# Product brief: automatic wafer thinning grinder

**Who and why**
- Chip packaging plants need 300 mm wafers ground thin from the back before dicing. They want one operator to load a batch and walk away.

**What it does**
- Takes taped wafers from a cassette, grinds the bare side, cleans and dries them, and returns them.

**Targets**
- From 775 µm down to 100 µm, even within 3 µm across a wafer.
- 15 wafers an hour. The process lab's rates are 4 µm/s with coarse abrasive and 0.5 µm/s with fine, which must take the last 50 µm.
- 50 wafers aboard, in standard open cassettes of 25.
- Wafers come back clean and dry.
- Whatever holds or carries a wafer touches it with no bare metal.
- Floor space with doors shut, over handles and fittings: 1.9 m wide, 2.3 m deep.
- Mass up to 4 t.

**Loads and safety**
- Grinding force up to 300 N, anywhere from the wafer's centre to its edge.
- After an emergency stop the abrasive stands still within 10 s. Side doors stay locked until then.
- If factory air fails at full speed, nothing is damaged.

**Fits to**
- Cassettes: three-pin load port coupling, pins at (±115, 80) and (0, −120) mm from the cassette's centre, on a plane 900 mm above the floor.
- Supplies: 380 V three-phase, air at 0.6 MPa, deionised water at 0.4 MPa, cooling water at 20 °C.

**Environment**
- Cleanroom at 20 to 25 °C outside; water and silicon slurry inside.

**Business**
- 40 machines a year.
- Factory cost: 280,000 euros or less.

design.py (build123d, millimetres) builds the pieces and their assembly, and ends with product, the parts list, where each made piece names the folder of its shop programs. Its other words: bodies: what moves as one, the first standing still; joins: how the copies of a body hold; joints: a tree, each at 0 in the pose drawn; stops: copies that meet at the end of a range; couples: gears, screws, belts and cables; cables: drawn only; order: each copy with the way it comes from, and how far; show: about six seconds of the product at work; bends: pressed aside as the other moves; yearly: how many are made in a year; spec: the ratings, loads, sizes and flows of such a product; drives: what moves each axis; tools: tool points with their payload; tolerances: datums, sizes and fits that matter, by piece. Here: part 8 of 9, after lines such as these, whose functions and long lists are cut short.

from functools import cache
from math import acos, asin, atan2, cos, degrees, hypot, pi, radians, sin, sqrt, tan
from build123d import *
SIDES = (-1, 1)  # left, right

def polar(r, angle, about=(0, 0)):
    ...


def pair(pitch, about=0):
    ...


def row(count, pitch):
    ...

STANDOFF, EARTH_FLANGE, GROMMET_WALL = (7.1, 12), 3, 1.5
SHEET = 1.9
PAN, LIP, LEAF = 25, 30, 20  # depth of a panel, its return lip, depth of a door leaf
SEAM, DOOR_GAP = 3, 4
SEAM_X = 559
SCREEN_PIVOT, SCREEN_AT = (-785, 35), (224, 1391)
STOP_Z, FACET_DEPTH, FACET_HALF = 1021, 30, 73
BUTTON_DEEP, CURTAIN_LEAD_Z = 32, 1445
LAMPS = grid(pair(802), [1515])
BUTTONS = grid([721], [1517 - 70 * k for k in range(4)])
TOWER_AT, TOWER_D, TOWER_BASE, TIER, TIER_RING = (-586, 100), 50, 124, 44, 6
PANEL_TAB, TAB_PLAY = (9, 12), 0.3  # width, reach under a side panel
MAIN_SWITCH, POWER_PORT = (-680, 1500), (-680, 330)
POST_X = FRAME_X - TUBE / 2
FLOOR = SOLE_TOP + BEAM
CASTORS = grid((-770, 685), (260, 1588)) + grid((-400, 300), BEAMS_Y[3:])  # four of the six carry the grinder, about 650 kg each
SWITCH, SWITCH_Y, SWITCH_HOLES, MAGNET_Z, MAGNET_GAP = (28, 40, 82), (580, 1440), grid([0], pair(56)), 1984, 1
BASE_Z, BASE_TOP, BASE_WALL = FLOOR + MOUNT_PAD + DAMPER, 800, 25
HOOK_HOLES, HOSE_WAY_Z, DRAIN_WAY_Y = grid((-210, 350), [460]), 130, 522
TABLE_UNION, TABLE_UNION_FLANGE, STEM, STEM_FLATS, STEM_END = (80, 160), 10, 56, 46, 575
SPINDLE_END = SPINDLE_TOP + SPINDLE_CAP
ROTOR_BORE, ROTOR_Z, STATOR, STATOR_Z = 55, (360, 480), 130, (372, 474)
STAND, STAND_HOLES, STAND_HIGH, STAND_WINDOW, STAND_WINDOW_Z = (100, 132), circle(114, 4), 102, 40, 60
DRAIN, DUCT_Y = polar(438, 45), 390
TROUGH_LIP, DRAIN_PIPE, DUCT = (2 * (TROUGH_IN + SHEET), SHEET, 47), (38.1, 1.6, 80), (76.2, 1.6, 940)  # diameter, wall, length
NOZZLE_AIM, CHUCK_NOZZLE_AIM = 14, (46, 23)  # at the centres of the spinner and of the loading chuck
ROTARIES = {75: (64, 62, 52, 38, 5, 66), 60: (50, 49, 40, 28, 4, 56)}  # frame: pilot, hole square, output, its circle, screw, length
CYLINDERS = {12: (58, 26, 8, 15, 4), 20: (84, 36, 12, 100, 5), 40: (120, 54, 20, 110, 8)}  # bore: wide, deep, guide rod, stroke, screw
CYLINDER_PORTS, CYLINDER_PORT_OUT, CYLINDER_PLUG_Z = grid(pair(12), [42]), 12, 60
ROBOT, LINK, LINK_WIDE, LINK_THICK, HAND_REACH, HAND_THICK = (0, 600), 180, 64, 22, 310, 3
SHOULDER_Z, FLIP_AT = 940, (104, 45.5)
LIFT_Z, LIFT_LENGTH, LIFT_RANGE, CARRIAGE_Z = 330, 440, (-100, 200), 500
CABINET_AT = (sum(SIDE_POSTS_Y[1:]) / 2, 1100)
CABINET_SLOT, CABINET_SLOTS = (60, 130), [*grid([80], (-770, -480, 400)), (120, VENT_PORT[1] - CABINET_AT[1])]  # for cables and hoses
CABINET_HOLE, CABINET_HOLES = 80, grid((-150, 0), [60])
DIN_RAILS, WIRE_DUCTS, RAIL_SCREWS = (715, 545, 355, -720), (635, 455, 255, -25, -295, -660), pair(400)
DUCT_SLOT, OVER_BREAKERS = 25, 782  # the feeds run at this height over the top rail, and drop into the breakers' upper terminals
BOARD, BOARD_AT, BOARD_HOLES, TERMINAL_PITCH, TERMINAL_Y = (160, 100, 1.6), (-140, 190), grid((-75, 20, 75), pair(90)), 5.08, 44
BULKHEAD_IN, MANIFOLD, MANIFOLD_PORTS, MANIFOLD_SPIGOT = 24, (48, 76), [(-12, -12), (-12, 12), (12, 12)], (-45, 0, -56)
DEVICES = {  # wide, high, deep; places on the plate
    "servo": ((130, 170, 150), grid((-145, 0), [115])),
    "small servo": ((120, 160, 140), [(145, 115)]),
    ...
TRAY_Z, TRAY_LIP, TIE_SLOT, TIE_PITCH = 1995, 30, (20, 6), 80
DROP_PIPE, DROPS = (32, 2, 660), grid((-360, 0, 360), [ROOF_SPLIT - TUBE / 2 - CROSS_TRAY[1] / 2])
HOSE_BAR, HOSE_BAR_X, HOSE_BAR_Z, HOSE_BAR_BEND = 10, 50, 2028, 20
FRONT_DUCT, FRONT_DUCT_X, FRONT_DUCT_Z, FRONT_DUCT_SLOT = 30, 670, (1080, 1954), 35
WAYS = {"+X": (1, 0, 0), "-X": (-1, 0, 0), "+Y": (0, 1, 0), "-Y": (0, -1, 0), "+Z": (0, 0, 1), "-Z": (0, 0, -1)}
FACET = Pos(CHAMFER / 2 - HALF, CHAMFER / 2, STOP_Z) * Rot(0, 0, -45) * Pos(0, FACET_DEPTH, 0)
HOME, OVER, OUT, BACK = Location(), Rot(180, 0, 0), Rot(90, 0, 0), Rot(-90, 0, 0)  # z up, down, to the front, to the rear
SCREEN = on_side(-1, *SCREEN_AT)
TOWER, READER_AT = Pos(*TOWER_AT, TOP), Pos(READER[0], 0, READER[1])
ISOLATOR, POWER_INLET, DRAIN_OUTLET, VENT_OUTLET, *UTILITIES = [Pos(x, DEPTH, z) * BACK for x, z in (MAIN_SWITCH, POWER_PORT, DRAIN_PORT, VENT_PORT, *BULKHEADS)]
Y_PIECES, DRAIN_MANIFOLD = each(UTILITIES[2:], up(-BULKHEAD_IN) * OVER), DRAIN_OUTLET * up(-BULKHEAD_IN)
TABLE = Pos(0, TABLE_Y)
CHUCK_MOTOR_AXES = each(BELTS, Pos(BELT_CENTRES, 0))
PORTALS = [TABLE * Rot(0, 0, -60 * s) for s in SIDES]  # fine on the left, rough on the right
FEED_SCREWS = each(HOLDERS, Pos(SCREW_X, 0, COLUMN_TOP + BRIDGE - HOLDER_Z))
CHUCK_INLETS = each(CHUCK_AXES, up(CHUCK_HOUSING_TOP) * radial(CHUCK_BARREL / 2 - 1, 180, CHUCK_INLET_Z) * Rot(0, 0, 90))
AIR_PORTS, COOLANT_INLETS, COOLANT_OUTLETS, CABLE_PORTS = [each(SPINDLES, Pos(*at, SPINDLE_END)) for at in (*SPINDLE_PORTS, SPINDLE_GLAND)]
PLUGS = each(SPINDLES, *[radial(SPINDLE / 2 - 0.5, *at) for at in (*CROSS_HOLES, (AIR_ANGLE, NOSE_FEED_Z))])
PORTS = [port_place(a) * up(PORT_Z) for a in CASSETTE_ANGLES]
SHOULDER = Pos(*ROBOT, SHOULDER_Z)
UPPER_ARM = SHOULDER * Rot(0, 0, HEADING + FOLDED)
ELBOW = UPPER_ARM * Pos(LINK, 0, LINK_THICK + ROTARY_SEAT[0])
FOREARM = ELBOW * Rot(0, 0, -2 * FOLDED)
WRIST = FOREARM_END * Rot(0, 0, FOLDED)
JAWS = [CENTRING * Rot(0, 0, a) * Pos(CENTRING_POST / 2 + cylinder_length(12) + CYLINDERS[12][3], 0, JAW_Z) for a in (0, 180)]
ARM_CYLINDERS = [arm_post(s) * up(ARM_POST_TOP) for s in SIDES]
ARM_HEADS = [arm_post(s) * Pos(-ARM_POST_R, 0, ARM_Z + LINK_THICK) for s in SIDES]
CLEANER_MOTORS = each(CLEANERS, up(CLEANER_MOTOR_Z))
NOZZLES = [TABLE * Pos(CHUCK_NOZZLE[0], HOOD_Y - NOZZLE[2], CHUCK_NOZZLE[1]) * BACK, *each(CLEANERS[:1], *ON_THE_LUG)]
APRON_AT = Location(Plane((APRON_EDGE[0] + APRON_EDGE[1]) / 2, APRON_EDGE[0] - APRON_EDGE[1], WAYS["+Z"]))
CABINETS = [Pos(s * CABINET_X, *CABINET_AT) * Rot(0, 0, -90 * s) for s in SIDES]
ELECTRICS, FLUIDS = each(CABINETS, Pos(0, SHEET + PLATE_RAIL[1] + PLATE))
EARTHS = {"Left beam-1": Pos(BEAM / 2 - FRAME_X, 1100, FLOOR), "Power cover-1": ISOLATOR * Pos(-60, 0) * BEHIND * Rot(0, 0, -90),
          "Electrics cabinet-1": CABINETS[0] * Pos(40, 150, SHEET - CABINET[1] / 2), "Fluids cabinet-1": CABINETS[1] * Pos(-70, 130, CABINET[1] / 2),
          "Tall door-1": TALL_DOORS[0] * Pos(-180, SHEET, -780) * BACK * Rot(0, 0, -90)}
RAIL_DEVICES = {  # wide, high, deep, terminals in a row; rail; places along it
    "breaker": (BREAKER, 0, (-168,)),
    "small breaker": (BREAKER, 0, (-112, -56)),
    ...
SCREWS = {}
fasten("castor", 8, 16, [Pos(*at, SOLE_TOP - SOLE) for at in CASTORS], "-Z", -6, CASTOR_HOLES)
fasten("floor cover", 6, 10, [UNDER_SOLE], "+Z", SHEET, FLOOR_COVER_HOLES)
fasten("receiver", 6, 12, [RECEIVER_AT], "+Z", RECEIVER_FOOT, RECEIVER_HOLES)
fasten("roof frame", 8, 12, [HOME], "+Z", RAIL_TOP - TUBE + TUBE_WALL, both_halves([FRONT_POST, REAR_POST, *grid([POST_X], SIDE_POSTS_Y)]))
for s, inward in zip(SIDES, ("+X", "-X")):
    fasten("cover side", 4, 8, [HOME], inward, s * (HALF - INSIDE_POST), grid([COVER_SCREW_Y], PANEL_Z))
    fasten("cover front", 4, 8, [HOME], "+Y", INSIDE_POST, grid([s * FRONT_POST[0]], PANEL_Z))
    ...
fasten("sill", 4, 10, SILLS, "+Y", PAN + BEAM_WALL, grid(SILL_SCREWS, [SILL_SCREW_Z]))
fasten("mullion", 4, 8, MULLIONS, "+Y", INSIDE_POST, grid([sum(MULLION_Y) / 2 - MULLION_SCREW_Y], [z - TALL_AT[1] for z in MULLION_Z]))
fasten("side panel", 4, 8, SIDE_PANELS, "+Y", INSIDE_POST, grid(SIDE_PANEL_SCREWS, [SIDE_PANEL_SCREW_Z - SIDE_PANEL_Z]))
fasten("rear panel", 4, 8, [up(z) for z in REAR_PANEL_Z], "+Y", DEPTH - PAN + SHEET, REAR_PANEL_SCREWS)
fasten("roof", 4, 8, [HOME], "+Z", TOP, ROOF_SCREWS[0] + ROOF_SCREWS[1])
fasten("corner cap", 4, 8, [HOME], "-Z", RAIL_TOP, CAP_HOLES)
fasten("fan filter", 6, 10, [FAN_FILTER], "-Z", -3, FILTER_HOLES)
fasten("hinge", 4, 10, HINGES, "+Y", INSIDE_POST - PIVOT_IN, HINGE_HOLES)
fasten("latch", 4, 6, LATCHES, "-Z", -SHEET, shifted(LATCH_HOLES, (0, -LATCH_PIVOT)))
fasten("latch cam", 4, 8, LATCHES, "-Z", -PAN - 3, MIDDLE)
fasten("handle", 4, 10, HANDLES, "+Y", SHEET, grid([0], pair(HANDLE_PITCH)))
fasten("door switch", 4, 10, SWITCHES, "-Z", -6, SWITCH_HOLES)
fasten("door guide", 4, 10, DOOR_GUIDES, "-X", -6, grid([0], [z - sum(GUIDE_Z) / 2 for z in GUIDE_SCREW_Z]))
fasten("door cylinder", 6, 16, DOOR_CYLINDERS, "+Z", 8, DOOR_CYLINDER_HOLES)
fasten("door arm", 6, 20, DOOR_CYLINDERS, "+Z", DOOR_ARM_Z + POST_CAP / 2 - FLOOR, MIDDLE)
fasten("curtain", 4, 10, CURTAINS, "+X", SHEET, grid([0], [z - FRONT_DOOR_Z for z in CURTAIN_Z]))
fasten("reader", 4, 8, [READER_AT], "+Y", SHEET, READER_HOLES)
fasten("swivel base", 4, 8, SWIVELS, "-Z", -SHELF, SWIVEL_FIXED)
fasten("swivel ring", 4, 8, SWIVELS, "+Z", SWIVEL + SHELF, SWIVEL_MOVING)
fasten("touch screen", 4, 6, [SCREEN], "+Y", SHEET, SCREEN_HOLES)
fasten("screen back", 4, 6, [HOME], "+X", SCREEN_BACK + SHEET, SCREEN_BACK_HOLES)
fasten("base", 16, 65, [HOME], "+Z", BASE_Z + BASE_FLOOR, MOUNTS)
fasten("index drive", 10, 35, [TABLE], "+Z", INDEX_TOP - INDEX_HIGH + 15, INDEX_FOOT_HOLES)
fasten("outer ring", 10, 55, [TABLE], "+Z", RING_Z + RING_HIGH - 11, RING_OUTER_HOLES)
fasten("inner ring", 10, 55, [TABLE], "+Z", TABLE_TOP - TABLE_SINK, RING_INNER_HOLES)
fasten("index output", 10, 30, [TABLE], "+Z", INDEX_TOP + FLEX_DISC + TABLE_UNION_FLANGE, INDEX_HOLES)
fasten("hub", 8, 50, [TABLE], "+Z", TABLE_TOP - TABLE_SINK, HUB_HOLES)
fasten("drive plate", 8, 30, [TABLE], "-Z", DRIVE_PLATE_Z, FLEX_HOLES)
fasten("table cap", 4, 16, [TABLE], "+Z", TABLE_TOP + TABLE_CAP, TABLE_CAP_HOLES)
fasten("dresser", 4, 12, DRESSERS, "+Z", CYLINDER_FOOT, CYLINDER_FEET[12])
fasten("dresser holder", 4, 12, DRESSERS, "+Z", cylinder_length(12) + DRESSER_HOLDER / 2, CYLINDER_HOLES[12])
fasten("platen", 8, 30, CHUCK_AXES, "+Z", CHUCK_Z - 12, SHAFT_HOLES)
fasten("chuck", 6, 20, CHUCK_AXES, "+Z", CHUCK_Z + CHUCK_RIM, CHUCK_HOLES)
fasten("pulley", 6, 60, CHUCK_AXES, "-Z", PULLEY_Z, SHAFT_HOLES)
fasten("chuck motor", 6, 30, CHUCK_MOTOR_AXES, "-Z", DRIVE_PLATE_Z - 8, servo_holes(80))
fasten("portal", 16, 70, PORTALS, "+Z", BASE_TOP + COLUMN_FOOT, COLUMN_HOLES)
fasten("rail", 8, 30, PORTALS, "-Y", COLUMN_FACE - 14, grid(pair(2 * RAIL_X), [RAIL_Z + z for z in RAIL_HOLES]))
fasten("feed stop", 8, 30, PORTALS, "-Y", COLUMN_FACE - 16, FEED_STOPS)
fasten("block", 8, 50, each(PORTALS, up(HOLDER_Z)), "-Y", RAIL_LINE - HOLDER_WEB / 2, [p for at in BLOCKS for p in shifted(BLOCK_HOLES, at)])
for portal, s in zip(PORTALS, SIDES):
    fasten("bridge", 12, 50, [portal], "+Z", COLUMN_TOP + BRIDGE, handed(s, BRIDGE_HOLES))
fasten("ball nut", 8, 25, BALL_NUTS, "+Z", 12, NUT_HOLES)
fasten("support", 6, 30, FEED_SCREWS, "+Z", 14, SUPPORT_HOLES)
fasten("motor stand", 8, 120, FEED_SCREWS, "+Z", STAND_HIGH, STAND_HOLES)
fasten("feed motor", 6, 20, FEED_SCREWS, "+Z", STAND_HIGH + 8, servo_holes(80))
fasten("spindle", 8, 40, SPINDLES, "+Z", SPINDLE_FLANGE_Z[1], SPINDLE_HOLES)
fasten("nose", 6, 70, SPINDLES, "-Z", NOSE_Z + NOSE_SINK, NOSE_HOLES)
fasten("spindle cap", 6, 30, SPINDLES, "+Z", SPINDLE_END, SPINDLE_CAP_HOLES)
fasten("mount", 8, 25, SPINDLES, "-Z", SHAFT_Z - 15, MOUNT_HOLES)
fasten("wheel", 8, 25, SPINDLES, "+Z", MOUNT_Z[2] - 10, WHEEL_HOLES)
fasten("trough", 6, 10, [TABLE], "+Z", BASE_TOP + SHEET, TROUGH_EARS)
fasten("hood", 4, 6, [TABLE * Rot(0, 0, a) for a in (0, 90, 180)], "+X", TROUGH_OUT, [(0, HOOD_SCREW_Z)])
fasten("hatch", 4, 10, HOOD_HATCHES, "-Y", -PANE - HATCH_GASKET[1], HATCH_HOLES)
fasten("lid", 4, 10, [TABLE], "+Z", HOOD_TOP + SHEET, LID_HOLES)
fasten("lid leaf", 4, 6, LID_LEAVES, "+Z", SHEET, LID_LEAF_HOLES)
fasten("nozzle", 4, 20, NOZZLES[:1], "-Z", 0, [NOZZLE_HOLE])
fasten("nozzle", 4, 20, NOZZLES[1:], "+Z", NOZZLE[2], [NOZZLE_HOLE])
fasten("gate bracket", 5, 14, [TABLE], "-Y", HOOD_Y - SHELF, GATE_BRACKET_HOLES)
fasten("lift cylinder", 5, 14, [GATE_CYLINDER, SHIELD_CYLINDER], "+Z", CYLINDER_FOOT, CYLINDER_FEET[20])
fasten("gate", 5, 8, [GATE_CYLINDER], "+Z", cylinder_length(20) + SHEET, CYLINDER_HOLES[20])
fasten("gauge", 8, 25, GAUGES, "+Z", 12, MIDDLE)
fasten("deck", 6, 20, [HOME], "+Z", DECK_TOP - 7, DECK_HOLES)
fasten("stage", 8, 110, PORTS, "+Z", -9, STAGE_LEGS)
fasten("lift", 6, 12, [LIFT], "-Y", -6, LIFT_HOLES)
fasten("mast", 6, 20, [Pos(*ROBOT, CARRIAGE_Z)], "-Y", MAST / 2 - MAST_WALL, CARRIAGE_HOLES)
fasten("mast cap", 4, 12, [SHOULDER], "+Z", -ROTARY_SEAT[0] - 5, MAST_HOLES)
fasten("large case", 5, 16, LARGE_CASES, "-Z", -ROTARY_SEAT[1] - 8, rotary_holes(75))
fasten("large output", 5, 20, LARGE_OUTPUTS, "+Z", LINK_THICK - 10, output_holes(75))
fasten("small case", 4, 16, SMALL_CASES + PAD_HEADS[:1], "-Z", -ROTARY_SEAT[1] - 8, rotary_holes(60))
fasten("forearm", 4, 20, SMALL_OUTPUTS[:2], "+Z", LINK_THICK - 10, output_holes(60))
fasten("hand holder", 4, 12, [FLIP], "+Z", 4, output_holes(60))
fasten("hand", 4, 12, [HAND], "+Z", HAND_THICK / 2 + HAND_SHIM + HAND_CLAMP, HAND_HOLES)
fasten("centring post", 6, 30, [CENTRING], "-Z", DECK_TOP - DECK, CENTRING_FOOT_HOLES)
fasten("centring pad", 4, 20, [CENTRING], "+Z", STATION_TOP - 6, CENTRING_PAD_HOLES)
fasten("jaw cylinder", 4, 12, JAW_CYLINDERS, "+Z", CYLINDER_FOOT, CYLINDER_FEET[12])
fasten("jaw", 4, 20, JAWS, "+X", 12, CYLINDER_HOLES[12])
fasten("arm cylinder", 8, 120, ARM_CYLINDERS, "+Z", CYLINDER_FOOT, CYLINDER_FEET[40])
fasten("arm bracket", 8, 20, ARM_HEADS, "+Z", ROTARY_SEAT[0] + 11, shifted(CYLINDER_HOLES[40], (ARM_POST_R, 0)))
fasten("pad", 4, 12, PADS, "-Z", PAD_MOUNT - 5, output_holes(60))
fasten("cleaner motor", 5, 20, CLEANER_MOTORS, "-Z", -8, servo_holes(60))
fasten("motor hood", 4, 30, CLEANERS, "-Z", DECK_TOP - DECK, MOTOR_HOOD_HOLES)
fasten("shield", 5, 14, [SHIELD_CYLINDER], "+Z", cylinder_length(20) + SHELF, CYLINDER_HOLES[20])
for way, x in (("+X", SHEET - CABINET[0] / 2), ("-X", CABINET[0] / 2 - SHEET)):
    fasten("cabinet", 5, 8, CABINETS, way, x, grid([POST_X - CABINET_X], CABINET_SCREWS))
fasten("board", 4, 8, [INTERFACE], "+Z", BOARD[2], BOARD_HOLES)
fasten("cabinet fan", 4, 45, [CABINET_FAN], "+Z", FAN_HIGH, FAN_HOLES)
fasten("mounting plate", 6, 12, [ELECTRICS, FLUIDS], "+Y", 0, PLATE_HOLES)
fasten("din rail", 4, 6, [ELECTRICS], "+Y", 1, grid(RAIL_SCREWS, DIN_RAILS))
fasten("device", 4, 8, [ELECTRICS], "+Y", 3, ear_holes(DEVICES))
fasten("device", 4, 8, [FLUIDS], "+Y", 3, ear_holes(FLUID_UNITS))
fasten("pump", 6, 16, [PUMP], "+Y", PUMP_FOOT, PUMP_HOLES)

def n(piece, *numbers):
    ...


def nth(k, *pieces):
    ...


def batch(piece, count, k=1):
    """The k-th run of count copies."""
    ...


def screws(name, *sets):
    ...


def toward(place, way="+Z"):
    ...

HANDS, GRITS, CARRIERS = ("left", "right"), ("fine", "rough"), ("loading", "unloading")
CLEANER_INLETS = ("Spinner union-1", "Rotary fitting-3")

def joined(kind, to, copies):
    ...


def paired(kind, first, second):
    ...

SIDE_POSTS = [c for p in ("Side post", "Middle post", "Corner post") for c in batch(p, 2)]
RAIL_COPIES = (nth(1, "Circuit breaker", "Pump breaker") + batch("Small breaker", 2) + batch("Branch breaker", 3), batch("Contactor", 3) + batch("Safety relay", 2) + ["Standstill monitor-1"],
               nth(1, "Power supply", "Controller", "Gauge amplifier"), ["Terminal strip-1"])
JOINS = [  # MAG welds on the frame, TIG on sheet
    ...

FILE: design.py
    *paired("rests", ["Drip tray-1"] + batch("Leak sensor", 2), nth(1, "Sole plate", "Drip tray", "Sole plate")),  # the sensors are lifted out to be wiped dry
    *[j for k, copies in enumerate(RAIL_COPIES, 1) for j in joined("snap", f"DIN rail-{k}", copies)],
]


# ======== Order of assembly

ABOVE = 2300
ONE_BY_ONE = {  # screws in tight places, and how far each is fed in
    "base": 220, "ball nut": 60, "wheel": 50, "portal": 90, "front panels": 100, "sill": 130,
    **dict.fromkeys(("cover side", "cover front", "rear cover side", "rear cover back", "mullion", "side panel", "hinge"), 70),
}


def put(copies, way="+Z", travel=ABOVE, place=HOME):
    return [{"put": [copies] if isinstance(copies, str) else copies, "from": toward(place, way), "travel": travel}]


def in_turn(copies, way="+Z", travel=ABOVE, place=HOME):
    return [step for copy in copies for step in put(copy, way, travel, place)]


def screw_in(name, *sets, via=()):
    """via: the moves from over the hole to the outside, where the hand has to reach round something."""
    fit = in_turn if name in ONE_BY_ONE else put
    steps = [step for (what, k), (m, length, places) in SCREWS.items() if what == name and (k in sets or not sets)
             for step in fit(screws(name, k), "+Z", ONE_BY_ONE.get(name, length + 2 * m), places[0])]
    return [{"put": s["put"], "path": [[c * s["travel"] for c in s["from"]], *via]} for s in steps] if via else steps


def group(name, first, steps, way="+Z", travel=ABOVE, place=HOME):
    """Built aside on its first piece, then put in as one."""
    return [{"group": name, "steps": [{"put": [first] if isinstance(first, str) else first}, *steps]}, *put("@" + name, way, travel, place)]


def laid_in(copies):
    """Belts, strips and edgings."""
    return [{"put": [copy], "in_place": "wound"} for copy in copies]


def earthed(copy):
    return in_turn(nth(list(EARTHS).index(copy) + 1, "Earth stud", "Earth nut"), "+Z", 100, EARTHS[copy])


def frame_steps():
    return [{"put": ["Sole plate-1"]},
            *put(["Left beam-1", "Right beam-1"]), *put(batch("Cross beam", 4)), *put(batch("Mount pad", 4)),
            *put(SIDE_POSTS + batch("Front post", 2) + batch("Rear post", 2) + ["Robot post-1"]), *put("Floor tray-1"),
            *in_turn(["Front deck rail-1", "Middle deck rail-1"] + batch("Side deck rail", 2)), *put(batch("Wide post cap", 8) + batch("Post cap", 2)),
            *put(nth(1, "Tall door frame", "Side door frame"), "-X"), *put(nth(2, "Tall door frame", "Side door frame"), "+X"),
            *earthed("Left beam-1"), *put("Sill-1", "-X"), *put("Sill-2", "+X"), *screw_in("sill"),
            *put("Floor cover-1", "-Z", 50), *screw_in("floor cover"), *put("Drip tray-1"), *put(batch("Leak sensor", 2)),
            *[s for k in range(len(CASTORS)) for s in put(nth(k + 1, "Castor fork", "Castor wheel"), "-Z", 100)], *screw_in("castor"),
            *put(batch("Foot nut", 9), "-Z", 100), *put(batch("Levelling foot", 9), "-Z", 150)]


def table_steps():
    steps = put("Table hub-1", "-Z", 300) + screw_in("hub")
    for k in (1, 2, 3):
        steps += group(f"chuck spindle {k}", f"Chuck housing-{k}", [
            *put(f"Air bush-{2 * k - 1}"), *put(f"Air bush-{2 * k}", "-Z"), *put(batch("Tilt screw", 3, k), "-Z"), *put(f"Chuck shaft-{k}"),
            *in_turn(nth(k, "Housing O-ring", "Thrust spacer", "Thrust disc", "Chuck pulley"), "-Z"), *screw_in("pulley", k)])
        steps += put(batch("Tilt springs", 3, k)) + put(batch("Tilt shoulder screw", 3, k))
        steps += [{"put": [f"Elbow fitting-{k}"], "path": [[10 * c for c in toward(CHUCK_INLETS[k - 1])], [0, 0, -300]]}]
    motors = []
    for k, axis in enumerate(CHUCK_MOTOR_AXES, 1):
        motors += group(f"belt drive {k}", nth(k, "Chuck motor", "Chuck motor shaft"), put(f"Motor pulley-{k}") + put(f"Set screw-{k}", "+X", 100, axis), "-Z")
        motors += put(f"Motor clamp-{k}") + screw_in("chuck motor", k)
    steps += put("Flex disc-1", "-Z") + group("chuck drives", "Drive plate-1", motors, "-Z") + screw_in("drive plate")
    for k in (1, 2, 3):
        steps += laid_in(n("Chuck belt", k)) + put(nth(k, "Rotary union", "Union rotor"), "-Z")
    return steps + put(batch("Elbow fitting", 3, 2), "-Z") + put(batch("Table gland", 2))


def spindle_steps(k):
    nose_seal, *cap_seals = batch("Port O-ring", 4, k)
    plugs = [step for j in range(5 * k - 5, 5 * k) for step in put(f"Gallery plug-{j + 1}", "+Z", 100, PLUGS[j])]
    motor = put(f"Spindle stator-{k}") + put(f"Jacket O-ring-{2 * k - 1}", "-Z") + put(f"Jacket O-ring-{2 * k}")
    return [*put(f"Air bush-{2 * k + 5}"), *put(f"Air bush-{2 * k + 6}", "-Z"), *group(f"spindle motor {k}", f"Cooling jacket-{k}", motor), *put(f"Spindle shaft-{k}", "-Z"),
            *put(f"Spindle rotor-{k}"), *group(f"nose {k}", f"Spindle nose-{k}", in_turn([*nth(k, "Thrust pad", "Nose spacer"), nose_seal]), "-Z"), *screw_in("nose", k), *plugs,
            *group(f"spindle head {k}", f"Spindle cap-{k}", put(cap_seals, "-Z") + put(f"Spindle gland-{k}")), *screw_in("spindle cap", k),
            *put(nth(k + 3, "Rotary union", "Union rotor")), *put(n("Air fitting", k) + batch("Water fitting", 3, k))]


def portal_steps(k):
    portal = PORTALS[k - 1]
    feed = [*put(nth(k, "Screw support", "Support sleeve")), *screw_in("support", k), *put(nth(k, "Ball screw", "Ball nut"), "-Z"),
            *in_turn(nth(k, "Coupling", "Motor stand")), *screw_in("motor stand", k), *put(nth(k, "Feed motor", "Feed motor shaft")), *screw_in("feed motor", k)]
    return [*put(batch("Feed rail", 2, k), "-Y", 300, portal), *screw_in("rail", k), *put(batch("Rail cover", 2, k) + batch("Feed sensor", 2, k), "-Y", 300, portal),
            *put(batch("Feed block", 4, k)),
            *put(batch("Feed stop", 4, k), "-Y", 300, portal), *screw_in("feed stop", k), *put(f"Spindle holder-{k}", "-Y", 500, portal), *screw_in("block", k),
            *group(f"spindle {k}", f"Spindle housing-{k}", spindle_steps(k)), *screw_in("spindle", k),
            *group(f"feed drive {k}", f"Feed bridge-{k}", feed), *screw_in("bridge", k), *screw_in("ball nut", k), *put(batch("Dowel", 2, k + 2)),
            *put(f"Splash collar-{k}", "-Z"), *group(f"wheel mount {k}", f"Wheel mount-{k}", put(f"Mount O-ring-{k}"), "-Z"), *screw_in("mount", k),
            *group(f"wheel {k}", f"Wheel ring-{k}", put(f"{GRITS[k - 1].title()} segment-1", "-Z", 50), "-Z"), *screw_in("wheel", k)]


def grinder_steps():
    steps = [*put(batch("Damping pad", 4)), *put("Base-1"), *screw_in("base"), *put("Stem stay-1"), *put(nth(1, "Index drive", "Index output")), *screw_in("index drive"),
             *put(nth(1, "Table bearing outer", "Table bearing inner")), *screw_in("outer ring"),
             *group("trough", "Trough floor-1", put("Drain pipe-1", "-Z") + in_turn(nth(1, "Trough inner wall", "Trough outer wall"))), *screw_in("trough"),
             *put(batch("Bonded seal", 2)), *put(batch("Gauge post", 2)), *group("table", "Index table-1", table_steps()), *screw_in("inner ring"),
             *put(nth(1, "Table union", "Union stem")), *screw_in("index output"), *in_turn(nth(1, "Cap O-ring", "Table cap")), *screw_in("table cap")]
    for k in (1, 2, 3):
        steps += put(f"Platen-{k}") + screw_in("platen", k) + put(f"Spigot O-ring-{k}") + group(f"chuck plate {k}", f"Chuck frame-{k}", put(f"Porous plate-{k}")) + screw_in("chuck", k)
    steps += put(batch("Wafer", 3))
    for k in (1, 2):
        steps += [*put(nth(k, "Small cylinder", "Small cylinder slide")), *screw_in("dresser", k), *put(f"Dresser holder-{k}"), *screw_in("dresser holder", k),
                  *put(f"Dressing stone-{k}"), *put(nth(k, "Gauge head", "Gauge fingers", "Rim finger")), *screw_in("gauge", k)]
    steps += [*group("hood", "Hood wall-1", put("Hood front-1", "-Y") + put("Hood rim-1")), *screw_in("hood"),
              *group("gate unit", "Gate bracket-1", put(nth(1, "Lift cylinder", "Lift cylinder slide"), "-Z") + screw_in("lift cylinder", 1)
                     + group("gate leaf", "Gate-1", put("Gate blade-1", "+Y"), "-Z") + screw_in("gate")),
              *screw_in("gate bracket"), {"put": batch("Bracket nut", 2), "path": [[0, 8, 0], [90, 0, 0], [0, 0, ABOVE]]},
              *[{"put": batch(piece, 2), "path": [[0, -30, 0], [0, 0, ABOVE]]} for piece in ("Hatch gasket", "Hatch")], *screw_in("hatch"),
              *put("Chuck nozzle-1", "-Y", 500), *screw_in("nozzle", 1), *put("Lid gasket-1"),
              {"group": "lid", "steps": [{"put": ["Hood lid-1"]}, *put("Exhaust duct-1"), *put("Hood baffle-1", "-Z"), *put(batch("Lid grommet", 2))]},
              {"put": ["@lid"], "path": [[0, 90, 0], [0, 0, ABOVE]]}, *screw_in("lid"), *put(batch("Lid leaf", 2), "-Y", 500), *screw_in("lid leaf")]
    return steps


def grinding_unit_steps():
    steps = []
    for k, portal in enumerate(PORTALS, 1):
        from_behind = [[120 * c for c in toward(portal, "+Y")], [0, 0, ABOVE]]
        steps += [*group(f"portal {k}", f"Portal column-{k}", portal_steps(k)), *screw_in("portal", k, via=from_behind),
                  *[{"put": [dowel], "path": [[0, 0, ONE_BY_ONE["portal"]], *from_behind]} for dowel in batch("Dowel", 2, k)]]
    return steps


def deck_steps():
    steps = group("centring post", "Centring post-1", put("Air fitting-3", "-Z")) + screw_in("centring post")
    steps += group("bowl", "Spinner bowl-1", put("Drain spigot-1", "-Z")) + put("Drain spigot-2", "-Z") + put("Brush sink-1") + put(batch("Hood gasket", 2)) + put("Drip apron-1", "+Y", 100, APRON_AT)
    for k, (jaw, tool) in enumerate(zip(JAWS, ("Spinner chuck-1", "Brush disc-1")), 1):
        steps += [*put(nth(k + 2, "Small cylinder", "Small cylinder slide"), "+X", 150, jaw), *screw_in("jaw cylinder", k),
                  *group(f"centring jaw {k}", f"Centring jaw-{k}", put(batch("Centring pin", 2, k))), *screw_in("jaw", k),
                  *group(f"cleaner drive {k}", f"Motor hood-{k}", put(nth(k, "Cleaner motor", "Cleaner motor shaft"), "-Z") + screw_in("cleaner motor", k)
                         + put(CLEANER_INLETS[k - 1], "-Z") + group(f"cleaner head {k}", tool, put(f"Port O-ring-{k + 8}", "-Z")) + put(f"Set screw-{k + 3}", "+X", 100)),
                  *screw_in("motor hood", k), *put(batch("Stage leg", 3, k)), *group(f"stage {k}", f"Cassette stage-{k}", put(batch("Port pin", 3, k)) + put(f"Cassette sensor-{k}", "-Z", 100)),
                  *screw_in("stage", k)]
    nozzles = [step for k in (1, 2) for step in put(f"Rinse nozzle-{k}", "-Y", 100, NOZZLES[k] * Rot(-NOZZLE_AIM, 0, 0)) + screw_in("nozzle", k + 1)]
    return steps + [*in_turn(nth(1, "Brush", "Centring table", "Post O-ring", "Centring pad")), *screw_in("centring pad"), *put(nth(2, "Lift cylinder", "Lift cylinder slide")), *screw_in("lift cylinder", 2),
                    *group("splash shield", "Spinner shield-1", put("Shield lug-1", "-Y") + nozzles), *screw_in("shield")]

def handler_steps():
    large, small = lambda k: nth(k, "Large servo", "Large servo output"), lambda k: nth(k, "Small servo", "Small servo output")
    wrist = [*put(small(3), "-X", 300, WRIST), *screw_in("small case", 3), *put(small(2)), *screw_in("small case", 2),
             *group("hand root", "Hand holder-1", put("Hose barb-1", "-X", 100, WRIST) + put("Hand O-ring-1"), "+X", 100, WRIST), *screw_in("hand holder"),
             *group("blade", "Hand-1", put("Hand cover-1", "-Z")), *in_turn(nth(1, "Hand shim", "Hand clamp")), *screw_in("hand"), *put("Forearm-1", "-Z"), *screw_in("forearm", 2)]
    steps = [*put(nth(1, "Robot lift", "Robot carriage")), *screw_in("lift"), *put("Robot mast-1"), *screw_in("mast"), *put("Air receiver-1", "-Y"), *screw_in("receiver"),
             *group("deck", "Deck-1", deck_steps()), *screw_in("deck"), *group("shoulder drive", "Mast cap-1", put(large(1), "-Z") + screw_in("large case", 1)), *screw_in("mast cap"),
             *group("upper arm", "Upper arm-1", put(small(1), "-Z") + screw_in("small case", 1)), *screw_in("large output", 1), *group("forearm", "Wrist-1", wrist), *screw_in("forearm", 1)]
    for k, (head, head_screws) in enumerate(((["Pad stem-1"], 5), (small(4), 4)), 1):
        arm = [*put(large(k + 1)), *screw_in("large case", k + 1), *put(f"Transfer arm-{k}", "-Z"), *screw_in("large output", k + 1), *put(head), *screw_in("small case", head_screws),
               *put(f"Pad flange-{k}", "-Z"), *screw_in("pad", k), *group(f"suction pad {k}", f"Pad cup-{k}", in_turn([f"Pad rim-{k}", f"Porous plate-{k + 3}"], "-Z") + put(f"Pad tube-{k}"), "-Z"),
               *put(batch("Pad shoulder screw", 3, k), "+Z", 100), *put(f"Rotary fitting-{k}")]
        steps += [*put(f"Arm pedestal-{k}"), *put(nth(k, "Arm cylinder", "Arm cylinder slide")), *screw_in("arm cylinder", k), *group(f"transfer arm {k}", f"Arm bracket-{k}", arm), *screw_in("arm bracket", k)]
    return steps


def cabinet_steps():
    electrics = [*put(batch("DIN rail", len(DIN_RAILS)) + batch("Wire duct", len(WIRE_DUCTS)), "-X"), *screw_in("din rail"), *put([c for rail in RAIL_COPIES for c in rail], "-X"),
                 *put(batch("Servo drive", 2) + batch("Spindle inverter", 2) + nth(1, "Small servo drive", "Multi-axis drive", "Braking resistor", "Line filter"), "-X")]
    fluids = [*put(batch("Standoff", 6) + batch("Pump nut", 4), "-X"), *put("Interface board-1", "+X"), *screw_in("board"), *put(nth(1, "Air unit", "Dump valve", "Check valve"), "+X"),
              *put(nth(1, "Pressure switch", "Flow meter", "Valve terminal", "Water valves", "Vacuum valves", "Separator", "Vacuum pump"), "+X"), *screw_in("pump")]
    inserts = (put(batch("Clinch nut", 2), "-Z", 100) + put("Filter mat-1", "+Z", 100) + laid_in(batch("Slot trim", 3)), laid_in(n("Slot trim", *range(4, 10))))
    steps = []
    for k, (bay, fitted, way) in enumerate((("Electrics", electrics, "-X"), ("Fluids", fluids, "+X")), 1):
        cabinet, plate = nth(1, f"{bay} cabinet", f"{bay} plate")
        wired = [*put(batch("Plate rail", 2, k), way, 400), *earthed(cabinet), *inserts[k - 1], *laid_in(batch("Hole trim", 2, k)),
                 *group(f"mounting plate {k}", plate, fitted + screw_in("device", k), way, 400), *screw_in("mounting plate", k)]
        steps += group(f"cabinet {k}", cabinet, wired)  # wired on the bench, then lowered in between its posts
        for wall, inward in ((k, "+X"), (k + 2, "-X")):
            steps += screw_in("cabinet", wall, via=[[55 * c for c in toward(CABINETS[k - 1], inward)], [400 * c for c in WAYS[way]]])
    return steps + put("Cabinet fan-1") + screw_in("cabinet fan")


def buttons(*numbers):
    return [s for k in numbers for s in put(nth(k, "Button", "Button lens"), "-Y", 100)] + put(n("Panel nut", *numbers), "+Y", 60)


def front_corner_steps():
    screen = [*put("Screen end-1", "-Z"), *put("Screen end-2"), *put("Stop pin-1", "-Z"), *put("Stop pin-2"), *put("Cable bush-1", "-Z", 30),
              *put(nth(1, "Swivel base", "Swivel ring"), "-Z"), *put(nth(2, "Swivel base", "Swivel ring")), *screw_in("swivel ring"),
              *put(nth(1, "Touch screen", "Screen glass"), "-X"), *screw_in("touch screen"), *put("Screen back-1", "+X"), *screw_in("screen back")]
    left = [*put("Stop facet-1", "+Y", 500, FACET), *put("Niche shelf-1"), *put("Niche shelf-2"), *put("Niche wall-1"),
            *put(nth(1, "Stop guard", "Stop button"), "-Y", 150, FACET), *put("Panel nut-7", "+Y", 100, FACET),
            *group("screen unit", "Screen housing-1", screen, "-X", 200), *screw_in("swivel base"), *put(n("Stop pin", 3, 5), "-Z", 30), *put(n("Stop pin", 4, 6) + ["Cable bush-2"])]
    right = [*buttons(3, 4, 5, 6), *put(batch("Legend plate", 4), "-Y"), *put(nth(1, "Reader cup", "Code reader"), "-Y"), *screw_in("reader"), *put("Reader gland-1", "-Y"), *put("Gland nut-1", "+Y", 60)]
    steps = []
    for k, (cover, fitted, way, side) in enumerate((("Left corner cover-1", left, "+X", -1), ("Right corner cover-1", right, "-X", 1)), 1):
        steps += [*group(f"corner {k}", cover, put(f"Cover strip-{k}", "+Y") + fitted + put(nth(k, "Light curtain", "Curtain lens"), way, 100)
                         + screw_in("curtain", k) + put(f"Front duct-{k}", "+Y", 600), "-Y", 700),
                  *screw_in("cover side", k, via=[[0, 150, 0], [side * 400, 0, 0]]), *screw_in("cover front", k, via=[[-side * 150, 0, 0], [0, -400, 0]])]
    return steps


def rear_corner_steps():
    power = earthed("Power cover-1") + put("Main switch-1", "-Y") + put(["Main switch knob-1", "Power inlet-1"], "+Y") + put("Large panel nut-1", "-Y")
    utility = [*put(batch("Bulkhead", 4) + nth(1, "Drain bulkhead", "Vent bulkhead"), "+Y"), *put(n("Panel nut", 9, 10, 11, 12) + n("Large panel nut", 2, 3), "-Y"),
               *put(batch("Y piece", 2) + ["Drain manifold-1"], "-Y")]
    return [*group("power corner", "Power cover-1", power, "+Y"), *group("utility corner", "Utility cover-1", utility, "+Y"), *screw_in("rear cover back"),
            *[step for k, side in enumerate(SIDES, 1) for step in screw_in("rear cover side", k, via=[[0, -150, 0], [side * 400, 0, 0]])]]


def front_panel_steps():
    return [*put("Lower front panel-1", "-Y"), *group("upper front", "Upper front panel-1", put("Name plate-1", "-Y") + buttons(1, 2), "-Y"), *put(batch("Seam spacer", 8), "-Y"),
            *[step for k, side in enumerate(SIDES, 1) for step in screw_in("front panels", k, via=[[0, 130, 0], [0, 0, -90], [0, 490, 0], [side * 700, 0, 0]])]]


def side_steps(k, out, inward):
    hinges = lambda first: [s for j in (first, first + 1) for s in put(nth(j, "Hinge post", "Hinge knuckle"), inward, 100)]
    tall = hinges(2 * k - 1) + earthed("Tall door-1") * (k == 1) + put(f"Door magnet-{2 * k}", inward, 100)
    for j in (2 * k - 1, 2 * k):
        tall += put(nth(j, "Latch body", "Latch lever"), out, 100) + screw_in("latch", j) + put(f"Latch cam-{j}", inward, 100) + screw_in("latch cam", j)
    folding = [*hinges(2 * k + 3), *[s for j in (2 * k - 1, 2 * k) for s in put(nth(j, "Fold hinge pin", "Fold hinge knuckle"), "-Y", 100)], *put(f"Folding door-{k}", "-Y", 100),
               *put(n("Side window", k, k + 2) + n("Door magnet", 2 * k - 1), inward, 100), *put(f"Door handle-{k}", out, 100), *screw_in("handle", k)]
    return [*put(f"Tall door seal-{k}", out), *group(f"tall door {k}", f"Tall door-{k}", tall, out), *screw_in("hinge", 2 * k - 1, 2 * k),
            *group(f"header {k}", f"{HANDS[k - 1].title()} header-1", put(f"Mullion-{k}", "-Z"), out), *screw_in("header", k), *screw_in("mullion", k),
            {"put": [f"Side panel-{k}"], "path": [[0, 0, PANEL_TAB[1]], [SIDES[k - 1] * 300, 0, 0]]}, *screw_in("side panel", k),
            *put(f"Side door seal-{k}", out), *group(f"folding door {k}", f"Rear door-{k}", folding, out),
            *screw_in("hinge", 2 * k + 3, 2 * k + 4, via=[[0, -150, 0], [-SIDES[k - 1] * 85, 0, 0], [0, 0, ABOVE]])]


def skin_steps():
    tower = nth(1, "Tower base", "Green lamp", "Amber lamp", "Red lamp", "Tower cap") + batch("Tower ring", 2)
    return [*put(batch("Door guide", 2)), *screw_in("door guide"), *put(nth(1, "Door cylinder", "Door rod")), *put(nth(2, "Door cylinder", "Door rod")), *screw_in("door cylinder"),
            *front_corner_steps(), *group("lifting door", "Front door-1", put(batch("Door arm", 2), "+Y") + put("Front window-1", "+Y") + put("Safety edge-1", "-Z")), *screw_in("door arm"),
            *group("roof frame", "Left top rail-1", put(batch("Roof rail", 5), "+X") + put("Right top rail-1", "+X")
                   + put(batch("Side tray", 2) + batch("Cross tray", 2) + batch("Hose bar", 2), "-Z") + put(batch("Drop pipe", 3), "-Z")
                   + put(["Fan filter-1"] + batch("Door switch", 4), "-Z") + screw_in("fan filter") + screw_in("door switch")), *screw_in("roof frame"),
            *front_panel_steps(), *side_steps(1, "-X", "+X"), *side_steps(2, "+X", "-X"), *put(batch("Rear panel", 2), "+Y"), *screw_in("rear panel"),
            *group("front roof", "Front roof-1", put("Corner cap-1") + screw_in("corner cap") + put(tower) + put("Panel nut-8", "-Z")), *put("Rear roof-1"), *screw_in("roof")]


def cassette_steps():
    return [s for k, port in enumerate(PORTS, 1) for s in group(f"lot {k}", f"Cassette-{k}", put(n("Wafer", k + 3), "+Y", 400, port))]


# 380 V, 40 A, 10 mm2: power inlet > main switch > circuit breaker > line filter > contactors 1 and 2 in series > branch breakers.
# Branch breakers (20 A, 4 mm2) 1, 2 > spindle inverters > spindle stators (12 A each) and braking resistor; 3 > servo drives.
# Circuit breaker > pump breaker > contactor 3 > vacuum pump. Every breaker is fed from above, and its load leaves below.
# Neutral and protective earth, 10 mm2, unswitched: power inlet > terminal strip. Neutral, 1.5 mm2: terminal strip > power supply, small servo drive, fan filter.
# 230 V, 10 A, 1.5 mm2, between a phase and neutral: small breaker 1 > fan filter, power supply; contactor 2 > small breaker 2 > small servo drive.
# 24 V, 20 A: power supply > all controls, cabinet fan. Earth: terminal strip > a stud each on the frame, the power cover, both cabinets and the door before the electrics.
# Servo drive 1 > feed motors and their 24 V brakes, index drive; 2 > slip ring of the table union > chuck motors. Small servo drive > robot lift, spinner, brush.
# Multi-axis drive > shoulder, elbow, wrist and flip by the robot loom; both transfer arms, their lifts and the pad by the arm leads.
# Controller > valve terminal, vacuum valves and their switches, interface board, feed sensors, gauge amplifier, contactor 3, touch screen, buttons,
# code reader, tower. Interface board (24 V, 0.8 A) < pressure, flow and float switches, cassette sensors, the cylinders' reed contacts;
# > water valves. The leak sensors > terminal strip > controller, which shuts the water valves.
# Controller and safety relay 1 > one bus and safe-stop lead, looped from drive to drive. Motor leads carry their encoder, brake and thermistor cores.
# Stop button and four door switches > safety relay 1. At once: the dump valve vents all cylinders and sets the door's rod locks, and every drive
# brakes, a wheel (21 kJ at 6000 rpm) in 5 s. After 6 s: safe torque off, contactors 1 and 2. Bearing air and vacuum stay on.
# The standstill monitor senses both spindle motors, and only it frees the bolts of the door switches.
# Light curtain and safety edge > safety relay 2 > the door's zone of the valve terminal (rod locks), and safe torque off of robot, arms and cleaner.
# The pressure switch senses bearing air, vacuum and water; under 0.5 MPa of bearing air the wheels are raised and braked on the receiver's air.
# Air 0.6 MPa: bulkhead 1 > air unit > check valve > receiver, spindle caps and, by the table union, chuck housings > galleries > porous bushes and thrust pads > vents.
# Air unit > dump valve > valve terminal: 1 gate, 2 and 3 gauges, 4 and 5 dressers, 6 shield, 7 and 8 jaws, 9 door, 10 rod locks, 11 drying nozzle, 12 release air; four are spare.
# Water 0.4 MPa: bulkhead 2 > water valves > flow meters 3, 4 > spindle unions > shafts > six jets in each wheel mount;
# water valves > brush shaft, nozzles of loading chuck and spinner, the pump's liquid ring.
# Coolant: bulkhead 3 > flow meters 1, 2 > spindle caps > five grooves of each cooling jacket, from below > bulkhead 4.
# Vacuum: each chuck (shaft, union, table union), each pad, centring pad, spinner and hand > a valve and a switch of its own > pump > separator > vent bulkhead.
# Two more valves for each chuck blow water and air back through its porous plate, which frees the wafer and flushes the pores.
# Waste water: trough, spinner bowl, the deck's sump under the brush sink, and separator > drain manifold > drain bulkhead, falling all the way.

def line(d, finish, *corners, radius=10, at_ends=0.75):
    """A cable or hose along corners, each (x, y, z) on the frame or (x, y, z, body), bent round so many diameters."""
    points, through = [Vector(c[:3]) for c in corners], []
    bodies = [c[3] if len(c) > 3 else "frame" for c in corners]
    for k, (a, b) in enumerate(zip(points, points[1:])):
        share = 0.48 if 0 < k < len(points) - 2 else at_ends  # of a run that bends at both ends, or at one
        way, bend = (b - a).normalized(), min(radius * d, share * (b - a).length)
        through += [[bodies[k], list(a + way * bend * (k > 0)), list(way)], [bodies[k + 1], list(b - way * bend * (k < len(points) - 2)), list(way)]]
    return {"d": d, "finish": finish, "through": through}


def slack_turn(fixed, moving, side, wide):
    """One loose turn, to the front and to that side, from a corner on the frame to one on a slide; it opens out as the slide draws away."""
    (x0, y0, z0, *_), (x1, y1, z1, body) = fixed, moving
    turn = [(x0, y0 - wide, "frame"), (x1 + side * wide, y0 - wide, body), (x1 + side * wide, y1, body)]
    return [*[(x, y, z0 + (z1 - z0) * k / 4, carrier) for k, (x, y, carrier) in enumerate(turn, 1)], moving]


def on(place, x, y, z, body="frame"):
    return (*(place * Pos(x, y, z)).position, body)


POWER, SIGNAL, NEUTRAL, EARTH = "orange rubber", "grey rubber", "blue rubber", "green plastic"
AIR, WATER, VACUUM, WASTE = "blue plastic", "white plastic", "yellow plastic", "grey plastic"
OVERHEAD, SPINDLE_ARCH, UNDER_INDEX, BEHIND_INLET = HOSE_BAR_Z + HOSE_BAR / 2, 1900, BASE_Z + HOSE_WAY_Z, 85
ROBOT_SLACK, ARM_SLACK, PAD_SLACK, SHIELD_SLACK = 110, 60, 90, 70  # widths of the loose turns
IN_TRAY, UNDER_PIPES, ON_FLOOR_TRAY = TRAY_Z + SHEET + 3, TRAY_Z - DROP_PIPE[2] - 40, FLOOR + SHEET + 4
CABLES = [
    line(14, "black rubber", on(POWER_INLET, 0, 0, -BULKHEAD_IN), on(POWER_INLET, 0, 0, -BEHIND_INLET), (MAIN_SWITCH[0], 1830, 1200), (MAIN_SWITCH[0], 1860, 1350), (MAIN_SWITCH[0], 1860, MAIN_SWITCH[1] - 36),
         radius=4, at_ends=0.95),
    line(14, "black rubber", on(ISOLATOR, 0, 0, -68), on(ELECTRICS, 235, 65, 400), on(ELECTRICS, 235, 65, 815), on(ELECTRICS, -168, 30, 815), on(ELECTRICS, -168, 30, 757)),
    line(14, POWER, on(ELECTRICS, -110, 100, 30), on(ELECTRICS, -110, 100, -25), on(ELECTRICS, -240, 65, -25), on(ELECTRICS, -240, 65, -500), (-680, 1120, 600), (-560, 1120, 600),
         (-380, 1120, 490), on(TABLE, -114, -114, 490), on(TABLE, -114, -114, 630), on(TABLE, -74, -74, 630)),
    line(24, POWER, on(ELECTRICS, -115, 24, -748), on(ELECTRICS, -175, 62, -790), (-685, 1130, 400), (-300, 1150, 420), on(TABLE, -200, 0, UNDER_INDEX), on(TABLE, -14, 0, UNDER_INDEX),
         on(TABLE, -14, 0, STEM_END)),
    line(38, WASTE, on(TABLE, *DRAIN, BASE_TOP - DRAIN_PIPE[2]), on(TABLE, *DRAIN, 590), on(TABLE, DRAIN[0] - 10, DRAIN_WAY_Y, UNDER_INDEX + 3),
         on(TABLE, 522, DRAIN_WAY_Y, UNDER_INDEX - 3), on(DRAIN_MANIFOLD, -85, 0, MANIFOLD_SPIGOT[2] - 5), on(DRAIN_MANIFOLD, *MANIFOLD_SPIGOT), radius=3, at_ends=0.95),
    line(12, AIR, on(UTILITIES[0], 0, 0, -BULKHEAD_IN), (700, 1825, 480), (700, 1825, 1500), on(FLUIDS, -235, 65, 400), on(FLUIDS, -235, 50, 640), on(FLUIDS, -180, 50, 640)),
    line(12, WATER, on(UTILITIES[1], 0, 0, -BULKHEAD_IN), on(UTILITIES[1], 0, 0, -55), on(FLUIDS, -280, 55, -500), on(FLUIDS, -235, 55, -500), on(FLUIDS, -235, 15, 60), on(FLUIDS, -150, 15, 60)),
]


def down_to(port, d, z, body, side):
    """From the cabinet on that side, over the hose bars if it has to cross, and in an arch that takes up the feed's stroke down to a port of a spindle."""
    x, y, _ = port.position
    crossing = [side * (HOSE_BAR_X + 100), -side * (HOSE_BAR_X + 70)] if side * x < 0 else [x + side * 260]
    return [*[(at, y, OVERHEAD + d) for at in crossing], (x, y, SPINDLE_ARCH, body), on(port, 0, 0, z, body)]


for k, (grit, port, motor) in enumerate(zip(GRITS, CABLE_PORTS, FEED_SCREWS)):
    lane, inverter, servo = 16 * k, DEVICES["inverter"][1][k][0], pair(50, DEVICES["servo"][1][0][0])[k]
    CABLES += [
        line(12, POWER, on(ELECTRICS, inverter, 110 + lane, -350), on(ELECTRICS, inverter, 110 + lane, -295), on(ELECTRICS, -240, 110 + lane, -295), on(ELECTRICS, -240, 110 + lane, 780),
             on(ELECTRICS, -150, 38 + lane, 830), on(ELECTRICS, -150, 38 + lane, OVERHEAD - CABINET_AT[1] + lane),
             *down_to(port, 12, STATOR_Z[1] + 20 - SPINDLE_END, f"{grit} feed", -1)),
        line(10, POWER, on(ELECTRICS, servo, 80 + lane, 200), on(ELECTRICS, servo, 80 + lane, 255), on(ELECTRICS, -240, 80 + lane, 255), on(ELECTRICS, -240, 80 + lane, 770),
             on(ELECTRICS, -166, 38 + lane, 830), on(ELECTRICS, -166, 38 + lane, 945), on(motor, 0, 0, STAND_HIGH + 193), on(motor, 0, 0, STAND_HIGH + 160)),
    ]


def terminal(name, k, edge, along=0):
    """The k-th device of a kind: x and z of its upper (1) or lower (-1) terminals, and the height of the duct that they face."""
    if name in DEVICES:
        (_, high, _), (x, z) = DEVICES[name][0], DEVICES[name][1][k - 1]
    else:
        (_, high, *_), rail, places = RAIL_DEVICES[name]
        x, z = places[k - 1], DIN_RAILS[rail]
    return DUCT_SLOT * round((x + along) / DUCT_SLOT), z + edge * high / 2, edge * min(edge * duct for duct in (OVER_BREAKERS, *WIRE_DUCTS) if edge * duct > edge * z)


def into_duct(device, depth, to_riser=True, tier=22):
    x, z, duct = terminal(*device)
    return [on(ELECTRICS, x, tier, z), on(ELECTRICS, x, depth, duct)] + [on(ELECTRICS, RISER, depth, duct)] * to_riser


def panel_wire(a, b, depth, tier=22):
    apart = terminal(*a)[2] != terminal(*b)[2]
    return list(dict.fromkeys(into_duct(a, depth, apart, tier) + into_duct(b, depth, apart, tier)[::-1]))


def from_the_inlet(side, x):
    """A core beside the three phases, which passes the main switch and ends under the terminal strip at x."""
    lane, slot = 65 - 12 * side, CABINET_SLOTS[2][1] - 35
    rise = on(POWER_INLET, 12 * side, 0, -BEHIND_INLET)
    return [on(POWER_INLET, 12 * side, 0, -BULKHEAD_IN), rise, (*rise[:2], CABINET_AT[1] + slot),
            *[on(ELECTRICS, *p) for p in ((242, lane, slot), (242, lane, -800), (x, 20, -800), (x, 20, DIN_RAILS[-1] - 28))]]


def overhead(k, source, y, x, *ends):
    """The k-th lead of the bundle that leaves the cabinet's top and runs forward in the side tray to y; if x is given, it crosses to there."""
    u, v = 6 * (k % 6) - 15, 6 * (k // 6) - 15
    z = IN_TRAY + 15 + u
    return [*into_duct(source, 37 + v), on(ELECTRICS, RISER, 45 + v, 790), on(ELECTRICS, u, 45 + v, 790), on(ELECTRICS, u, 45 + v, z - CABINET_AT[1]),
            (-LANE_X - v, CABINET_AT[0] - 50, z), *([(-LANE_X - v, y, z)] if x is None else [(-LANE_X - v, y - v, z), (x, y - v, z)]), *ends]


def down_pipe(side, k):
    """The k-th of seven lines through the left (-1), middle or right drop pipe."""
    at = polar(8, k * 360 / 7, DROPS[side + 1])
    return [(*at, IN_TRAY + 38), (*at, UNDER_PIPES)]


def from_above(first, *rest):
    return [(*first[:2], UNDER_PIPES), first, *rest]


def by_pipe(side, k):
    return [MIDDLE_LANE, DROPS[side + 1][0] - 70, *down_pipe(side, k)]


def by_front_duct(side, k, z, *ends):
    """The k-th lead down a front corner, which leaves the duct at z."""
    at = side * (FRONT_DUCT_X - 8 + 6 * (k // 2)), 13 + 7 * (k % 2)
    return [FRONT_LANE, at[0] if side > 0 else None, (*at, IN_TRAY + 15), (*at, z), *ends]


def to_fluids(k, *ends):
    x = LANE_X - 25 + 6 * k
    return [MIDDLE_LANE, x, (x, ends[0][1] - 70, IN_TRAY + 10), *ends]


def underfoot(k, source, *ends):
    """The k-th lead of the bundle that leaves the cabinet's foot and crosses under the deck."""
    lane = sum(lead[0] + 0.5 for lead in FLOOR_LEADS[:k])
    x, y, z = lane - 698, 545 + lane, ON_FLOOR_TRAY
    start = terminal(*source)[0]
    return [on(ELECTRICS, start, 20, DIN_RAILS[-1] - 28), on(ELECTRICS, start, 65, -805), (x, 1330, 295), (x, 1170, 295), (x, 1050, z), (x, y, z), (ends[0][0], y, z), *ends]


def down_fluids(x, y, z, lane):
    hole = CABINET_HOLES[0][0] + lane / 12
    return [on(FLUIDS, hole, 30, 900), on(FLUIDS, hole, 30, 800), on(FLUIDS, lane, 30, 760), on(FLUIDS, lane, 30, z + 45), on(FLUIDS, x, y, z + 45), on(FLUIDS, x, y, z)]


def on_board(x, y=-TERMINAL_Y):
    """A terminal of the interface board, on the fluids plate."""
    return BOARD_AT[0] - x, STANDOFF[1] + 1.5, BOARD_AT[1] + y


RISER, LANE_X, FRONT_LANE, MIDDLE_LANE, LUG = 228, 715, 95, 1095, [(40, 0, 20), (5, 0, EARTH_FLANGE + 2.5)]
MAINS, DRIVE_POWER, DC = ("breaker", 1, -1), ("contactor", 2, -1), ("supply", 1, -1)
SAFETY, DOOR_ZONE, STANDSTILL = ("safety", 1, -1), ("safety", 2, -1), ("standstill", 1, -1)
CONTROL, AXES, PUMP_POWER = ("controller", 1, 1), ("multi", 1, -1), ("contactor", 3, -1)
STRIPS = [("terminals", 1, 1, x) for x in row(4, 90)]
NEUTRAL_TERMINALS, FAN_TERMINALS, EARTH_TERMINAL = ("terminals", 1, 1, 96), ("terminals", 1, 1, 75), ("terminals", 1, -1, 166)
BRANCHES, SMALL_BRANCHES = [("branch breaker", k, -1) for k in (1, 2, 3)], [("small breaker", k, -1) for k in (1, 2)]
POWER_WIRES = [  # three single cores each, of this diameter
    (6, MAINS, ("filter", 1, 1)), (6, ("filter", 1, -1), ("contactor", 1, 1)), (6, ("contactor", 1, -1), ("contactor", 2, 1)), *[(6, DRIVE_POWER, ("branch breaker", k, 1)) for k in (1, 2, 3)],
    *[(4.5, BRANCHES[k - 1], ("inverter", k, -1)) for k in (1, 2)], *[(4.5, BRANCHES[2], ("servo", k, 1)) for k in (1, 2)],
]
PANEL_WIRES = [
    (MAINS, ("small breaker", 1, 1)), (SMALL_BRANCHES[0], ("supply", 1, 1)), (DRIVE_POWER, ("small breaker", 2, 1)), (SMALL_BRANCHES[1], ("small servo", 1, 1)),
    (MAINS, ("pump breaker", 1, 1)), (("pump breaker", 1, -1), ("contactor", 3, 1)), (CONTROL, PUMP_POWER),
    *[(("inverter", k, 1, 25), ("resistor", 1, -1, 25 * s)) for k, s in enumerate(SIDES, 1)], *[(("inverter", k, 1, -25), STANDSTILL) for k in (1, 2)],
    *[(DC, load) for load in (("controller", 1, -1), ("amplifier", 1, -1), ("multi", 1, 1), SAFETY, DOOR_ZONE, STANDSTILL)],
    (SAFETY, ("contactor", 1, -1)), (SAFETY, DRIVE_POWER), (SAFETY, STANDSTILL), (DOOR_ZONE, ("multi", 1, 1, 25)), (DOOR_ZONE, ("small servo", 1, 1, 25)),
    (CONTROL, SAFETY), (CONTROL, DOOR_ZONE), (CONTROL, ("amplifier", 1, 1)),
    *[((name, k, -1, x), strip) for name, k, strip in (("servo", 2, STRIPS[0]), ("small servo", 1, STRIPS[1])) for x in row(3, 25)], (AXES, STRIPS[2]), (DC, STRIPS[3]), (CONTROL, STRIPS[3]),
    (SMALL_BRANCHES[0], FAN_TERMINALS),
]
UNDER_MAST = (*ROBOT, 280)
UP_THE_MAST = [UNDER_MAST, *slack_turn(UNDER_MAST, (*ROBOT, CARRIAGE_Z - 100, "robot lift"), 1, ROBOT_SLACK), on(SHOULDER, 0, 0, -120, "robot lift")]
TO_ELBOW = [*UP_THE_MAST, *[on(UPPER_ARM, x, 0, z, "shoulder") for x, z in ((0, -19), (0, 14), (33, 14), (120, 5))]]
TO_WRIST = [*TO_ELBOW, on(ELBOW, -60, 0, -72, "shoulder"), on(ELBOW, 0, 0, -72, "shoulder"), on(ELBOW, 0, 0, -50, "shoulder"),
            *[on(FOREARM, x, 0, z, "elbow") for x, z in ((0, -19), (0, 14), (33, 14), (LINK - 33, 3), (LINK, 3), (LINK, 36))], on(WRIST, 0, 0, 50, "wrist"), on(WRIST, 0, 0, 70, "wrist")]
FLOOR_LEADS = [
    (8, STRIPS[1], (-90, 665, 270), (-30, 665, 270)),  # robot lift
    *[(8, STRIPS[1], on(at, 14, 0, -500), on(at, 14, 0, -110)) for at in CLEANER_MOTORS],
    (4, STRIPS[2], *UP_THE_MAST, on(SHOULDER, 20, 0, -95, "robot lift"), on(SHOULDER, 20, 0, -ROTARIES[75][5], "robot lift")),
    (4, STRIPS[2], *TO_ELBOW, on(ELBOW, -60, 0, -44, "shoulder"), on(ELBOW, -29, 0, -44, "shoulder")),
    (4, STRIPS[2], *TO_WRIST, on(WRIST, -18, 0, 70, "wrist"), on(WRIST, -18, 0, ROTARIES[60][5], "wrist")),
    (4, STRIPS[2], *TO_WRIST, on(WRIST, FLIP_AT[0] - ROTARIES[60][5], 0, 66, "wrist")),
]
ROOF_LEADS = [
    *[(SAFETY, y + 5, None, (20 - LANE_X, y, 2045), (SWITCH[0] / 2 - POST_X, y, 2045)) for y in SWITCH_Y],
    *[(SAFETY, MIDDLE_LANE, LANE_X + 25, (LANE_X + 25, (y + MIDDLE_LANE) / 2, IN_TRAY), (LANE_X - 10, y, 2045), (POST_X - SWITCH[0] / 2, y, 2045)) for y in SWITCH_Y],
    (SAFETY, *by_front_duct(-1, 3, STOP_Z, on(FACET, 0, 90, 0), on(FACET, 0, 45, 0))),  # stop button
    *[(DOOR_ZONE, *by_front_duct(s, 4, CURTAIN_LEAD_Z, (s * (SEAM_X + SEAM / 2), PAN / 2, CURTAIN_LEAD_Z))) for s in SIDES],
    *[(CONTROL, *by_front_duct(1, k, z, (x - 8, BUTTON_DEEP - 10, z))) for k, (x, z) in enumerate(BUTTONS)],
    *[(CONTROL, FRONT_LANE, x - 60, (x, 90, 2051), (x, PAN + 4, 2051), (x, PAN + 4, z + 9)) for x, z in LAMPS],
    (CONTROL, FRONT_LANE, None, (*TOWER_AT, 2035), on(TOWER, 0, 0, -14)),
    (CONTROL, FRONT_LANE, None, *[(*SCREEN_PIVOT, z) for z in (1930, 1560, 1538)], on(SCREEN, 150, 35, 147, "screen"), on(SCREEN, 150, 35, 135, "screen")),
    (FAN_TERMINALS, 370, None, (-620, 370, IN_TRAY + 10), (-600, 370, 1960), (-560, 370, 1960)),  # fan filter
    *[(AXES, *by_pipe(s, 0), on(at, -20, 0, 400), on(at, 110, 0, 400), *[on(at, x, 0, CYLINDER_PLUG_Z) for x in (110, CYLINDERS[40][0] / 2)])
      for s, at in zip(SIDES, ARM_CYLINDERS)],
    *[(AXES, *by_pipe(s, 1), *slack_turn(down_pipe(s, 1)[1], on(at, -20, 0, 110, f"{carrier} lift"), -s, ARM_SLACK), on(at, -20, 0, ROTARIES[75][5], f"{carrier} lift"))
      for s, at, carrier in zip(SIDES, ARM_HEADS, CARRIERS)],
